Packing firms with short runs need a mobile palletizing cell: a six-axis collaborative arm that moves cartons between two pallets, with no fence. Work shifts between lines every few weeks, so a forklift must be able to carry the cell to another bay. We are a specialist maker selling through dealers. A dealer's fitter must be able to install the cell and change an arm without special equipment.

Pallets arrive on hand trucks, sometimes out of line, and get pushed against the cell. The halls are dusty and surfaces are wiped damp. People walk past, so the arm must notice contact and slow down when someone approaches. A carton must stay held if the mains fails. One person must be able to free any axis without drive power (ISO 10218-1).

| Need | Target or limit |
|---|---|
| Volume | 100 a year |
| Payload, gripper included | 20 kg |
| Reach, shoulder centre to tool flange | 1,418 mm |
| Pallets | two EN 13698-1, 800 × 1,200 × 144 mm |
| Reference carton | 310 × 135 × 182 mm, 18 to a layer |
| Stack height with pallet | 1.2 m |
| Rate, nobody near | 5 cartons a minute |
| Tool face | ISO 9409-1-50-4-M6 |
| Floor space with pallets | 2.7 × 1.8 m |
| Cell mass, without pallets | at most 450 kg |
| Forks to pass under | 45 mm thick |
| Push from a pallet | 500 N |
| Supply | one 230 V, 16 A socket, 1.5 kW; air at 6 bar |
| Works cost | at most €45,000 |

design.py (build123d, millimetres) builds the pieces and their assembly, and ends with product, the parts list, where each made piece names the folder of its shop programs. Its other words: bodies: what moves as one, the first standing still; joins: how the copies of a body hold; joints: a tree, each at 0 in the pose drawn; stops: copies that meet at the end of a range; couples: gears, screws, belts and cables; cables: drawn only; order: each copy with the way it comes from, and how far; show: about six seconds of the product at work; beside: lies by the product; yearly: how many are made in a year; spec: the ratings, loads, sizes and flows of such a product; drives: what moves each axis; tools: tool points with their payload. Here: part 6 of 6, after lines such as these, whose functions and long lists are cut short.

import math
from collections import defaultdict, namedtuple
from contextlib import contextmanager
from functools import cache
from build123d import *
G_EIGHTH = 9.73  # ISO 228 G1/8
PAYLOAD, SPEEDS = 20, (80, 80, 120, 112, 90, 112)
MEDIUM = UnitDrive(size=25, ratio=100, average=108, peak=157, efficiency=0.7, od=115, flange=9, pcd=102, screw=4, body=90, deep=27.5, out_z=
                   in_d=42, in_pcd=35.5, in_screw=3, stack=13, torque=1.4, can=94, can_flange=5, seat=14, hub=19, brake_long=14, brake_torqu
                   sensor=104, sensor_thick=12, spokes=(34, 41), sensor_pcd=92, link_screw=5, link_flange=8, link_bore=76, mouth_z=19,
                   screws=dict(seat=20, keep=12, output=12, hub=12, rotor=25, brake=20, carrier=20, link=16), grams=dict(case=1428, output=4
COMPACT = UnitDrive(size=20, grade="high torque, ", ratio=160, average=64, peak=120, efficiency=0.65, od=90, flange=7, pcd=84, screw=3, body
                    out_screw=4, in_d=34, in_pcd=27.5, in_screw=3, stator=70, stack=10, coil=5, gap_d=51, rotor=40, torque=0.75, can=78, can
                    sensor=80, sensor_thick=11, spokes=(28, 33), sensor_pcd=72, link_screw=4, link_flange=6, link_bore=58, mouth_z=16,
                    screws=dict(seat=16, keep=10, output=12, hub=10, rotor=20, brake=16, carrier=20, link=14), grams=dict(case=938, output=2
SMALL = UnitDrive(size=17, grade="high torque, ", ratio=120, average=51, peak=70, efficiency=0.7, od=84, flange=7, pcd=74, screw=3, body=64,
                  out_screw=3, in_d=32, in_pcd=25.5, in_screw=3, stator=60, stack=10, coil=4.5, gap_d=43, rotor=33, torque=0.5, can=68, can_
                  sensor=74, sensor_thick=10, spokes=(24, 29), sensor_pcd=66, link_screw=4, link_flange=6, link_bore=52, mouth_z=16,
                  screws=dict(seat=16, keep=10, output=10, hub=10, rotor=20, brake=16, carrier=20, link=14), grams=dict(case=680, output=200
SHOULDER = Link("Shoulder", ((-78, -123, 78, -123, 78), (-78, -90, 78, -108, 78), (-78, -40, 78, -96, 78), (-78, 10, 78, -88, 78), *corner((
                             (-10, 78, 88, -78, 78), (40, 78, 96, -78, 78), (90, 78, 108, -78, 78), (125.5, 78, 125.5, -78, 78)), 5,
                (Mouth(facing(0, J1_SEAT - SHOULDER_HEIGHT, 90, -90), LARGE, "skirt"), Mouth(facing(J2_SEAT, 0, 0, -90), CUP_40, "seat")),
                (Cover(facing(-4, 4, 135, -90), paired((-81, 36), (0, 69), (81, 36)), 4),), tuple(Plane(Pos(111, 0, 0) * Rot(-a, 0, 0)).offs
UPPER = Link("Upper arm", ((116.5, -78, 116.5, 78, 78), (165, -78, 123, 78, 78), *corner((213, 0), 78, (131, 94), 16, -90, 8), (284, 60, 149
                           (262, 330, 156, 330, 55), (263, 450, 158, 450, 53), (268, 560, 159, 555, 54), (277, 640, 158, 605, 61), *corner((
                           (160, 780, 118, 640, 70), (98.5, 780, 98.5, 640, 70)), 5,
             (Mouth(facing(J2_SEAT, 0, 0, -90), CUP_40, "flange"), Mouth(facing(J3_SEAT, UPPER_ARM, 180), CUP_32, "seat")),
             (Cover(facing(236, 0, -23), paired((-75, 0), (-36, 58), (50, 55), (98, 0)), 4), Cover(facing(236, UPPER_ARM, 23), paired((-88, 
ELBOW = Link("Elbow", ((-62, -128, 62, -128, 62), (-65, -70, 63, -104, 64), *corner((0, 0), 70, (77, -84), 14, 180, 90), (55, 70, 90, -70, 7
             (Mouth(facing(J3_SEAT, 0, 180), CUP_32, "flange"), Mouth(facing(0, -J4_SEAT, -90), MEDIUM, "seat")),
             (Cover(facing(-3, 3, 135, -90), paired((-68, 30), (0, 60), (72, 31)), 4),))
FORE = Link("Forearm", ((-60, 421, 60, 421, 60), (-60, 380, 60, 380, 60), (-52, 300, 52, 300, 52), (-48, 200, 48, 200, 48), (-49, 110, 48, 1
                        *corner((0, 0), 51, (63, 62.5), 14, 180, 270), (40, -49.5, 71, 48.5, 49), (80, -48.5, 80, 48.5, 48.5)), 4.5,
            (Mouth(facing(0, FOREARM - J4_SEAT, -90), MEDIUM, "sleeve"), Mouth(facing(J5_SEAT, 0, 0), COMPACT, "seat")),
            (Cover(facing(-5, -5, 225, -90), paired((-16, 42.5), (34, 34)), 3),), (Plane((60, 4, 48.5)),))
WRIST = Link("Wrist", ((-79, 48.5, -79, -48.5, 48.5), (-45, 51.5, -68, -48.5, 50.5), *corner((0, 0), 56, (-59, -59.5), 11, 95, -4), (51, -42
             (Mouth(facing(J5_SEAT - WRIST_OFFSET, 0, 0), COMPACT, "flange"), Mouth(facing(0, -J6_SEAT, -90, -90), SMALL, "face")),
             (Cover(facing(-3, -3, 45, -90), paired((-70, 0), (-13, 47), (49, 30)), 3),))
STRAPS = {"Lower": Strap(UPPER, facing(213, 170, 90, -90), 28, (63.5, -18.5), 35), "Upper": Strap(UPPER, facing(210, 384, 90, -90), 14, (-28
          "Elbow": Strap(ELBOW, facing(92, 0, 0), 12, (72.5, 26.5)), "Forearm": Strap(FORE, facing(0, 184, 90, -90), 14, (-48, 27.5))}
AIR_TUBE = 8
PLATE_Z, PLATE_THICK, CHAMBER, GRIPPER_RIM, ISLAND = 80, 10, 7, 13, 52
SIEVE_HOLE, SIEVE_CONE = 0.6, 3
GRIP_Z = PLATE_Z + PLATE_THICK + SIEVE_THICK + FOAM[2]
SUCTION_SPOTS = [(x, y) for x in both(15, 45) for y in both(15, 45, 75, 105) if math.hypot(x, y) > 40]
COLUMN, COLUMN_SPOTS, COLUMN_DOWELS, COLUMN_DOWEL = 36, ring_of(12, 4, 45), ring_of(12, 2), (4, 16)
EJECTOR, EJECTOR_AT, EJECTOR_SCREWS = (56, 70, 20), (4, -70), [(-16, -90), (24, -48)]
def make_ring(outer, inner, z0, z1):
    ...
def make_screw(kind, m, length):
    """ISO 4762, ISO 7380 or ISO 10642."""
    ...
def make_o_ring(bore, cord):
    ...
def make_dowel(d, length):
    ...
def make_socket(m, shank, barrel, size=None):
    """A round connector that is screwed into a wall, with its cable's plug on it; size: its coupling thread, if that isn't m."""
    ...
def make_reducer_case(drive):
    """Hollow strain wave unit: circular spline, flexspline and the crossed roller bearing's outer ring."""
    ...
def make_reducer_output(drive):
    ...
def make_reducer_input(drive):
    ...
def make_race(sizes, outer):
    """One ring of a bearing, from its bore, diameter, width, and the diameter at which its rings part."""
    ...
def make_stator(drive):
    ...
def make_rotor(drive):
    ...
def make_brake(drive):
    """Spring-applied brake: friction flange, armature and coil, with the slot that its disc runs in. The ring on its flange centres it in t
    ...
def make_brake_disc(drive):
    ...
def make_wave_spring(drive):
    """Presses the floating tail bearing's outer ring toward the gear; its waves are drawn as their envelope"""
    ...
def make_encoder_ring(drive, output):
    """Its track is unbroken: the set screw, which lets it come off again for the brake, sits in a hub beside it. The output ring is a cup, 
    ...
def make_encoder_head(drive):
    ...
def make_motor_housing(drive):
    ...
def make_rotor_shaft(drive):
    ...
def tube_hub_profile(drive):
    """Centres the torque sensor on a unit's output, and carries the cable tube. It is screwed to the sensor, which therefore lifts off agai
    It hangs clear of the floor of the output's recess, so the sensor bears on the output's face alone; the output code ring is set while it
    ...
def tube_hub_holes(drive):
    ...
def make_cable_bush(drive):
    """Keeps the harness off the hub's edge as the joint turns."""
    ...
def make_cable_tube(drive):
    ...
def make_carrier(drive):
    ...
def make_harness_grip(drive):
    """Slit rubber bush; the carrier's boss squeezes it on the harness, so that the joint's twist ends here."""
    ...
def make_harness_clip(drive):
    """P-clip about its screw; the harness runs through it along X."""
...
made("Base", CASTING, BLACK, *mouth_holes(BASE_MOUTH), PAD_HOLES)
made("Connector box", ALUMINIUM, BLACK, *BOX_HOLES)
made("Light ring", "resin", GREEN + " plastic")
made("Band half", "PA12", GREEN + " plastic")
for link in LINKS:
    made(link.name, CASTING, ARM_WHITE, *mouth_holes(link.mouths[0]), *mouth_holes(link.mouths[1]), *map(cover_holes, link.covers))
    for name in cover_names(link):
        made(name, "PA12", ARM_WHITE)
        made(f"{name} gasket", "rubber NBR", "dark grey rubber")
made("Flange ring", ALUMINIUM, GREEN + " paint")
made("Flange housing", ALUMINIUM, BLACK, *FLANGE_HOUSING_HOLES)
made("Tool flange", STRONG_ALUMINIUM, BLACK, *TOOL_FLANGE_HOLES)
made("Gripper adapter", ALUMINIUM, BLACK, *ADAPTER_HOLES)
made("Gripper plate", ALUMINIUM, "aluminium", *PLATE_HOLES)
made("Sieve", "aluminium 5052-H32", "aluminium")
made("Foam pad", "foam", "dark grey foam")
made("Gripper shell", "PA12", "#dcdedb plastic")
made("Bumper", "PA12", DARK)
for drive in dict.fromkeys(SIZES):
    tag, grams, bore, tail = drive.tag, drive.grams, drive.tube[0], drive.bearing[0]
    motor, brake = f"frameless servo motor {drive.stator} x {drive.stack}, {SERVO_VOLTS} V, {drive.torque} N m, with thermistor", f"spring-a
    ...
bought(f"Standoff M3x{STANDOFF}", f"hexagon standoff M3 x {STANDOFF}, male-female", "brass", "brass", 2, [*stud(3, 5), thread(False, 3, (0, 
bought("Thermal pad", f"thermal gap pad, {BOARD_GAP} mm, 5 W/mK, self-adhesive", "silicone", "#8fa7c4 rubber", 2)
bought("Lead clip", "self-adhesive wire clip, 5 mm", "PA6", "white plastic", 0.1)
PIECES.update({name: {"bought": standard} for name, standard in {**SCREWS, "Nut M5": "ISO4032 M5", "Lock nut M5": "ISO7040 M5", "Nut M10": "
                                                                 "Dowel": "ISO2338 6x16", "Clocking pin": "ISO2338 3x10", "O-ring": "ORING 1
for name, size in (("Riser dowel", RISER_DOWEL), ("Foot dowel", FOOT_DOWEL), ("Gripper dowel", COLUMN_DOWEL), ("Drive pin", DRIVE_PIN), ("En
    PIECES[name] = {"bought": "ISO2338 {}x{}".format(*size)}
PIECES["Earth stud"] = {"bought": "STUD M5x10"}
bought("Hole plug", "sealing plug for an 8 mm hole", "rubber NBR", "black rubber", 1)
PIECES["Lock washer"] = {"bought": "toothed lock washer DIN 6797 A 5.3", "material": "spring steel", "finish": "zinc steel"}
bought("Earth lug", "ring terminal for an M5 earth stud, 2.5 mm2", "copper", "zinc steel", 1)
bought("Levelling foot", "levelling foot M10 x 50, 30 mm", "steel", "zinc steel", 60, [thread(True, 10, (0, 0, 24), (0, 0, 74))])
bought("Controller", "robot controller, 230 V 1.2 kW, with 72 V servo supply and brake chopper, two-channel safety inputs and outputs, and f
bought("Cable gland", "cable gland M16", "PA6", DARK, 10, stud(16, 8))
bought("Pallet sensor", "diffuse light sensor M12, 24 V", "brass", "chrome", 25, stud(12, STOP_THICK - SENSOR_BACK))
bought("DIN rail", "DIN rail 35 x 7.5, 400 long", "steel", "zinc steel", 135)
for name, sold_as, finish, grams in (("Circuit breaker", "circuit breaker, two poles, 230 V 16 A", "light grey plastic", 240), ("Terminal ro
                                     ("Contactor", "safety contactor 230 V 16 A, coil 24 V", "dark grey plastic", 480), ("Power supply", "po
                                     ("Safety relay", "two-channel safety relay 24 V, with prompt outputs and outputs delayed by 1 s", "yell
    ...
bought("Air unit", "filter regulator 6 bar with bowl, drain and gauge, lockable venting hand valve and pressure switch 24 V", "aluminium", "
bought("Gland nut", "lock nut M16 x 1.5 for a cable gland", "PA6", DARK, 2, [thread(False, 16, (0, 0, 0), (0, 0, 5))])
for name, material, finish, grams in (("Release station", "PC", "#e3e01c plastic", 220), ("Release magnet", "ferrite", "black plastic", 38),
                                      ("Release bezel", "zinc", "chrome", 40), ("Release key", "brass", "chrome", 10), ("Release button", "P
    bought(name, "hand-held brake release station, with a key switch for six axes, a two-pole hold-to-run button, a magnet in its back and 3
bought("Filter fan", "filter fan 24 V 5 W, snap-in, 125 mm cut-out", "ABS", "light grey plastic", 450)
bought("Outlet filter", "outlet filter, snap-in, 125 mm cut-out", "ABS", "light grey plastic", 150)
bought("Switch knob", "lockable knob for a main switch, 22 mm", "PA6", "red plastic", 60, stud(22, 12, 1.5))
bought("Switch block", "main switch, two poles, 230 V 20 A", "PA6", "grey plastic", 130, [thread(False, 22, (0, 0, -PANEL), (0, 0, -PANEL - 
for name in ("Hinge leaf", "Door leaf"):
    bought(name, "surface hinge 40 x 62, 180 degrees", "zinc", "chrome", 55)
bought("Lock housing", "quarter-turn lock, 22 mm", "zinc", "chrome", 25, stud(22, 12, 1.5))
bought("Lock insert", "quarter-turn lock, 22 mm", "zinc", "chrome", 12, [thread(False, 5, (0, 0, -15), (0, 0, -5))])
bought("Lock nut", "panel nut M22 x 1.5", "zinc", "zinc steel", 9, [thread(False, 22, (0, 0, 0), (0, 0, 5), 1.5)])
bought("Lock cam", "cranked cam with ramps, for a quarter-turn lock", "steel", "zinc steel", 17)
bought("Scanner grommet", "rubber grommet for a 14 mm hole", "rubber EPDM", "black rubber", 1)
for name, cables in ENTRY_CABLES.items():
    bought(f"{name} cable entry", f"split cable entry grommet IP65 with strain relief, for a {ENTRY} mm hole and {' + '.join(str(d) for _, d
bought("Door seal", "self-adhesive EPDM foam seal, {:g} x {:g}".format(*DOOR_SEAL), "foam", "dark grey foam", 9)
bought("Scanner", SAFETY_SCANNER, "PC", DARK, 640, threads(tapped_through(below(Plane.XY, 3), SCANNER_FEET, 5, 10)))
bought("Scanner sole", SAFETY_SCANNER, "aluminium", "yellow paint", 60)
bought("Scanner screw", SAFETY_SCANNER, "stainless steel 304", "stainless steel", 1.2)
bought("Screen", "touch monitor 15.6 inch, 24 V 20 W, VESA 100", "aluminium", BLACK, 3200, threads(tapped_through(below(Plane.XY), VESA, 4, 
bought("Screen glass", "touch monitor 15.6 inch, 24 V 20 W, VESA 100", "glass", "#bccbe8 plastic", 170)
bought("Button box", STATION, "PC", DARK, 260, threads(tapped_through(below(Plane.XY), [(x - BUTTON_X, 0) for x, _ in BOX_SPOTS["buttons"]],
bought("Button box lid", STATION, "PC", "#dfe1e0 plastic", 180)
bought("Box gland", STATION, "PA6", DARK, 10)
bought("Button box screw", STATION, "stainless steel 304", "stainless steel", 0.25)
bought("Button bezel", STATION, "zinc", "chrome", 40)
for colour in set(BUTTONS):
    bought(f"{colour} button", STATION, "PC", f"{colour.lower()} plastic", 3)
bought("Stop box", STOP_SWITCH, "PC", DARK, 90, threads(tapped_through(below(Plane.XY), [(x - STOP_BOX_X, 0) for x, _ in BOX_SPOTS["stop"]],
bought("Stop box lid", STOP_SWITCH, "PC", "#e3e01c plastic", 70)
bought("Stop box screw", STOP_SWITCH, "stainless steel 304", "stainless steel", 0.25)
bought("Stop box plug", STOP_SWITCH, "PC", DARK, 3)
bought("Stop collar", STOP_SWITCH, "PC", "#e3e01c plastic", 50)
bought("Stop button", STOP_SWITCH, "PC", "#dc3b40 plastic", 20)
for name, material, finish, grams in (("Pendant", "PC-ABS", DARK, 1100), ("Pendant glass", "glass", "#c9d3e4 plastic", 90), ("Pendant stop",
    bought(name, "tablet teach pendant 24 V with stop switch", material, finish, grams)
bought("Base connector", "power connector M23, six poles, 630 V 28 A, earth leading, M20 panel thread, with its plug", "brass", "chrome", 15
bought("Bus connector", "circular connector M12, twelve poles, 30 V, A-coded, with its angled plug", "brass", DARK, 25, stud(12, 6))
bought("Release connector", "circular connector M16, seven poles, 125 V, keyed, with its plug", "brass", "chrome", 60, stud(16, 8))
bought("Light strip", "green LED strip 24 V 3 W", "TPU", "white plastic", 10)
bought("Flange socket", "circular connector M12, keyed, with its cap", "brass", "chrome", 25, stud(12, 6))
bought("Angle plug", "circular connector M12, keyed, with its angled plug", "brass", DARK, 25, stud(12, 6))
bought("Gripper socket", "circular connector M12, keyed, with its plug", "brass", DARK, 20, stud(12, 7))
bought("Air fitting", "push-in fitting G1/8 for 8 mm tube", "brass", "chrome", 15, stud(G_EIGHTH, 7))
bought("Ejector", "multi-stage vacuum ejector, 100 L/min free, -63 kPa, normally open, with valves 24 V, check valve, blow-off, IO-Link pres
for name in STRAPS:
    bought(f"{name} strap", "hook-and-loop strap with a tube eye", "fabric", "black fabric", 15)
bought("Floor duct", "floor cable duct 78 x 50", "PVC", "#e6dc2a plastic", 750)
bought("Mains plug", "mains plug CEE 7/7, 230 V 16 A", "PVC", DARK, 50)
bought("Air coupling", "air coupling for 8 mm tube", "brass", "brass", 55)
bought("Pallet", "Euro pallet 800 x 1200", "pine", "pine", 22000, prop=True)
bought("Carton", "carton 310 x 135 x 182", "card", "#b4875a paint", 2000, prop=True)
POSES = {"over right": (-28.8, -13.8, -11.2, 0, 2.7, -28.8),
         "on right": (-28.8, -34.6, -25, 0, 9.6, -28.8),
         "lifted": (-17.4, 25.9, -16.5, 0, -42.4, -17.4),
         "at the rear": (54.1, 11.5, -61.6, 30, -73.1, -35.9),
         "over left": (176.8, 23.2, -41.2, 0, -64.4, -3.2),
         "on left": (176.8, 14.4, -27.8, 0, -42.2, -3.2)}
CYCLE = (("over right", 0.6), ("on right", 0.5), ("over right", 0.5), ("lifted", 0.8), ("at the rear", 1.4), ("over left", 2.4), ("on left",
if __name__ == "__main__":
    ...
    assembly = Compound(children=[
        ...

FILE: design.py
        *copies("Torque sensor 25", make_torque_sensor(MEDIUM)),  # Torque sensor 25
        *copies("Gauge foil 25", make_gauge_foil(MEDIUM)),  # Gauge foil 25
        *copies("Forearm", make_link(FORE)),  # Forearm
        *copies("Joint seal 25", make_joint_seal(MEDIUM)),  # Joint seal 25
        *copies("Countersunk screw M5x12", make_screw("ISO10642", 5, 12)),  # Countersunk screw M5x12
        *copies("Band half", make_band_half()),  # Band half
        *copies("Countersunk screw M3x10", make_screw("ISO10642", 3, 10)),  # Countersunk screw M3x10
        *copies("Reducer case 20", make_reducer_case(COMPACT)),  # Reducer case 20
        *copies("Reducer output 20", make_reducer_output(COMPACT)),  # Reducer output 20
        *copies("Reducer input 20", make_reducer_input(COMPACT)),  # Reducer input 20
        *copies("Rotor shaft 20", make_rotor_shaft(COMPACT)),  # Rotor shaft 20
        *copies("Rotor 20", make_rotor(COMPACT)),  # Rotor 20
        *copies("Bearing outer 17", make_race((*SMALL.bearing, SMALL.inner_ring), outer=True)),  # Bearing outer 17
        *copies("Bearing inner 17", make_race((*SMALL.bearing, SMALL.inner_ring), outer=False)),  # Bearing inner 17
        *copies("Motor housing 20", make_motor_housing(COMPACT)),  # Motor housing 20
        *copies("Stator 20", make_stator(COMPACT)),  # Stator 20
        *copies("Tube hub 20", make_turned(tube_hub_profile(COMPACT), tube_hub_holes(COMPACT))),  # Tube hub 20
        *copies("Wave spring 26", make_wave_spring(COMPACT)),  # Wave spring 26
        *copies("Brake 20", make_brake(COMPACT)),  # Brake 20
        *copies("Brake disc 20", make_brake_disc(COMPACT)),  # Brake disc 20
        *copies("Screw M2.5x16", make_screw("ISO4762", 2.5, 16)),  # Screw M2.5x16
        *copies("Motor code ring 17", make_encoder_ring(COMPACT, output=False)),  # Motor code ring 17
        *copies("Cable bush 12", make_cable_bush(COMPACT)),  # Cable bush 12
        *copies("Cable tube 20", make_cable_tube(COMPACT)),  # Cable tube 20
        *copies("Output code ring 17", make_encoder_ring(COMPACT, output=True)),  # Output code ring 17
        *copies("Encoder head 17", make_encoder_head(COMPACT)),  # Encoder head 17
        *copies("Board carrier 11", make_carrier(COMPACT)),  # Board carrier 11
        *copies("Bearing outer 12", make_race(COMPACT.tube_bearing, outer=True)),  # Bearing outer 12
        *copies("Bearing inner 12", make_race(COMPACT.tube_bearing, outer=False)),  # Bearing inner 12
        *copies("Driver board 66", make_driver_board(COMPACT)),  # Driver board 66
        *copies("Harness grip 8", make_harness_grip(COMPACT)),  # Harness grip 8
        *copies("Harness clip 8", make_harness_clip(COMPACT)),  # Harness clip 8
        *copies("Screw M3x16", make_screw("ISO4762", 3, 16)),  # Screw M3x16
        *copies("Torque sensor 20", make_torque_sensor(COMPACT)),  # Torque sensor 20
        *copies("Screw M2.5x10", make_screw("ISO4762", 2.5, 10)),  # Screw M2.5x10
        *copies("Gauge foil 20", make_gauge_foil(COMPACT)),  # Gauge foil 20
        *copies("Wrist", make_link(WRIST)),  # Wrist
        *copies("Joint seal 20", make_joint_seal(COMPACT)),  # Joint seal 20
        *copies("Screw M4x14", make_screw("ISO4762", 4, 14)),  # Screw M4x14
        *copies("Reducer case 17", make_reducer_case(SMALL)),  # Reducer case 17
        *copies("Reducer output 17", make_reducer_output(SMALL)),  # Reducer output 17
        *copies("Reducer input 17", make_reducer_input(SMALL)),  # Reducer input 17
        *copies("Rotor shaft 17", make_rotor_shaft(SMALL)),  # Rotor shaft 17
        *copies("Rotor 17", make_rotor(SMALL)),  # Rotor 17
        *copies("Motor housing 17", make_motor_housing(SMALL)),  # Motor housing 17
        *copies("Stator 17", make_stator(SMALL)),  # Stator 17
        *copies("Tube hub 17", make_turned(tube_hub_profile(SMALL), tube_hub_holes(SMALL))),  # Tube hub 17
        *copies("Brake 17", make_brake(SMALL)),  # Brake 17
        *copies("Brake disc 17", make_brake_disc(SMALL)),  # Brake disc 17
        *copies("Cable tube 17", make_cable_tube(SMALL)),  # Cable tube 17
        *copies("Flange ring", make_turned(RING_PROFILE, RING_HOLES)),  # Flange ring
        *copies("Screw M3x18", make_screw("ISO4762", 3, 18)),  # Screw M3x18
        *copies("Torque sensor 17", make_torque_sensor(SMALL)),  # Torque sensor 17
        *copies("Screw M3x10", make_screw("ISO4762", 3, 10)),  # Screw M3x10
        *copies("Gauge foil 17", make_gauge_foil(SMALL)),  # Gauge foil 17

        *copies("Flange housing", make_turned(FLANGE_HOUSING_PROFILE, FLANGE_HOUSING_HOLES)),  # Flange housing
        *copies("Joint seal 17", make_joint_seal(SMALL)),  # Joint seal 17
        *copies("Flange socket", make_socket(12, 6, 24)),  # Flange socket
        *copies("Angle plug", make_angle_plug()),  # Angle plug
        *copies("Tool flange", make_turned(TOOL_FLANGE_PROFILE, TOOL_FLANGE_HOLES)),  # Tool flange
        *copies("Hole plug", make_hole_plug()),  # Hole plug
        *copies("Button screw M4x16", make_screw("ISO7380", 4, 16)),  # Button screw M4x16
        *copies("Shoulder cap gasket", make_gasket(SHOULDER, SHOULDER.covers[0])),  # Shoulder cap gasket
        *copies("Shoulder cap", make_cover(SHOULDER, SHOULDER.covers[0])),  # Shoulder cap
        *copies("Screw M4x10", make_screw("ISO4762", 4, 10)),  # Screw M4x10
        *copies("Lower cap gasket", make_gasket(UPPER, UPPER.covers[0])),  # Lower cap gasket
        *copies("Lower cap", make_cover(UPPER, UPPER.covers[0])),  # Lower cap
        *copies("Upper cap gasket", make_gasket(UPPER, UPPER.covers[1])),  # Upper cap gasket
        *copies("Upper cap", make_cover(UPPER, UPPER.covers[1])),  # Upper cap
        *copies("Elbow cap gasket", make_gasket(ELBOW, ELBOW.covers[0])),  # Elbow cap gasket
        *copies("Elbow cap", make_cover(ELBOW, ELBOW.covers[0])),  # Elbow cap
        *copies("Forearm cap gasket", make_gasket(FORE, FORE.covers[0])),  # Forearm cap gasket
        *copies("Forearm cap", make_cover(FORE, FORE.covers[0])),  # Forearm cap
        *copies("Screw M3x8", make_screw("ISO4762", 3, 8)),  # Screw M3x8
        *copies("Wrist cap gasket", make_gasket(WRIST, WRIST.covers[0])),  # Wrist cap gasket
        *copies("Wrist cap", make_cover(WRIST, WRIST.covers[0])),  # Wrist cap
        *copies("Dowel", make_dowel(6, 16)),  # Dowel
        *copies("Gripper adapter", make_gripper_adapter()),  # Gripper adapter
        *copies("Screw M6x16", make_screw("ISO4762", 6, 16)),  # Screw M6x16
        *copies("Gripper plate", make_gripper_plate()),  # Gripper plate
        *copies("Gripper dowel", make_dowel(*COLUMN_DOWEL)),  # Gripper dowel
        *copies("O-ring", make_o_ring(11, 2)),  # O-ring
        *copies("Ejector", make_ejector()),  # Ejector
        *copies("Air fitting", make_socket(G_EIGHTH, 7, 44)),  # Air fitting
        *copies("Gripper socket", make_socket(12, 7, 44)),  # Gripper socket
        *copies("Gripper shell", make_gripper_shell()),  # Gripper shell
        *copies("Sieve", make_sieve()),  # Sieve
        *copies("Foam pad", make_foam_pad()),  # Foam pad
        *copies("Bumper", make_bumper()),  # Bumper
        *copies("Lower strap", make_strap(STRAPS["Lower"])),  # Lower strap
        *copies("Upper strap", make_strap(STRAPS["Upper"])),  # Upper strap
        *copies("Elbow strap", make_strap(STRAPS["Elbow"])),  # Elbow strap
        *copies("Forearm strap", make_strap(STRAPS["Forearm"])),  # Forearm strap
        *copies("Floor duct", make_duct()),  # Floor duct
        *copies("Mains plug", make_mains_plug()),  # Mains plug
        *copies("Air coupling", make_ring(18, AIR_TUBE, 0, 45)),  # Air coupling
        *copies("Pallet", make_pallet()),  # Pallet
        *copies("Carton", make_carton()),  # Carton
    ])

product = {
    "name": "Mobile cobot palletizing cell", "yearly": 100, "pieces": PIECES, "bodies": dict(BODIES), "joins": JOINS, "joints": JOINTS, "couples": COUPLES, "drives": DRIVES, "order": STEPS[0],
    # 230 V 16 A   mains plug (white, 3 x 2.5 mm2) - mains terminals; line and neutral (brown and light blue, 2.5 mm2) - main switch - circuit breaker - terminal row; from there (black, 3 x 1.5 mm2) to the power supply,
    #              and through the contactor to the controller's servo supply
    # Earth        the cord's earth core - the mains terminals' earth block - terminal row (green, 2.5 mm2, through no switch) - the controller, and a lug of its own on the frame, the deck, the electrical plate,
    #              each of the four panels and the door; through the controller and the harness's green strand to each
    #              driver board, whose plated screw pads bond its carrier, its drive and the link that this is screwed into
    # 72 V 15 A    controller's servo supply, 30 A for a second - base connector (M23) - boards J1 to J4, one after the other through the cable tubes (orange and black, 2 x 0.75 mm2 a pole, Micro-Fit plugs);
    #              on through a 6.3 A fuse on J4's board to J5 and J6 (2 x 0.5 mm2 a pole, XA plugs). Each board has its own link capacitors and surge diode, and a 0.5 A fuse for its brake and logic
    #              All plugs latch, and their crimped contacts are threaded through tubes and holes before they go into their housings
    # 24 V 10 A    power supply - terminal row (blue) - safety relay, computer, router, air unit's pressure switch, brake release module's charger, filter fan, button station and the controller's logic (grey, with the buttons' signals); the computer feeds the screen
    # 24 V 2 A     controller's I/O - scanner, pallet sensors, status board, pendant, light strip (white)
    # 24 V 1 A     controller, fused - bus connector (M12) - eight-core bus (violet: CAN pair, stop channels A and B, 24 V, 0 V, IO-Link, battery) - each board's logic, which stays on when the 72 V is off - flange sockets - gripper's lead - ejector
    # 3.6 V        encoder battery (red) - controller - bus - each encoder head, which counts its joint's turns while the cell is switched off
    # Motors       three half bridges with shunt amplifiers on each joint's own board (red lead): J2 18 A, peak 24 A; J1, J3 12 A, peak 18 A; J4 5 A, peak 8 A (100 A transistors on a thermal pad, four contacts a phase);
    #              J5 3.5 A, peak 5.5 A; J6 3 A, peak 5 A (50 A transistors). Board and winding each have a thermistor (white lead)
    # Brakes       72 V, 0.25 A at most (black pair), through two switches in series, one for each stop channel; either channel, or a broken bus, lets the springs apply them at once, whatever the rail and the firmware do
    # Release      72 V 0.3 A from the release module's own battery, isolated - hand-held station on the rear panel (key for one axis, two-pole hold-to-run button) - release connector (M16) - seven cores (pink: one for each axis,
    #              and a return) from board to board - two diodes - that axis's coil; a third diode keeps it from the 72 V rail. It needs no mains, controller, bus or firmware, so one person can free an axis without
    #              drive power (ISO 10218-1). The output is pulsed, so a loaded axis gives way in small steps; let go, the brake closes
    # Sensors      each encoder head on the board's SPI port, each torque sensor's two gauge bridges on an amplifier of their own (grey leads), at 3.3 V. The board's controller reads one bridge and a second, watching
    #              controller the other; they compare torque, angle and stop channels, and either can stop the joint. The CAN pair is terminated in the controller and by a solder link on J6's board
    # Stop         stop button (yellow, then the station's cable) - safety relay. Its prompt outputs make the controller brake the arm under power; after 1 s the delayed ones open both stop channels, each of which
    #              takes the motors' drive away and applies the brakes, and the contactor (stop category 1). The pendant's stop goes to the controller. The air has only a lockable hand valve, outside on the rear panel, and the ejector is normally open, so without mains the carton stays held, but only while air pressure lasts
    # Scanner      to the controller's safety inputs: its warning field slows the arm, its protective field stops it under power, and the fields are switched to the bay at work. Where it can't see, the arm runs at collaborative speed
    "cables": CABLES,
    "stops": [{"joint": "door", "at": 180, "between": leaves[0]}],
    "tools": [{"on": "Foam pad-1", "at": point(TOOL, (0, 0, GRIP_Z)), "payload_kg": PAYLOAD}],
    "beside": ["Floor duct-1", "Mains plug-1", "Air coupling-1", *pallets, *(name for name in BODIES["cabinet"] if name.startswith("Carton"))],
    "show": [{"light": True, "seconds": 0.2}] + [{"move": {f"J{n}": angle for n, angle in enumerate(POSES[pose], 1)}, "seconds": seconds} for pose, seconds in CYCLE],
    "spec": {"grams": 406000,
             "volts": 230, "watts": 1500,
             "flows": [{"of": "air", "bar": 0.63, "in": point(TOOL, (*SUCTION_SPOTS[0], GRIP_Z - 2)), "out": point(TOOL, (*EJECTOR_AT, PLATE_Z - 4)), "bore": SIEVE_HOLE - 0.1}]}}  # vacuum, from the foam through a throttle to the ejector
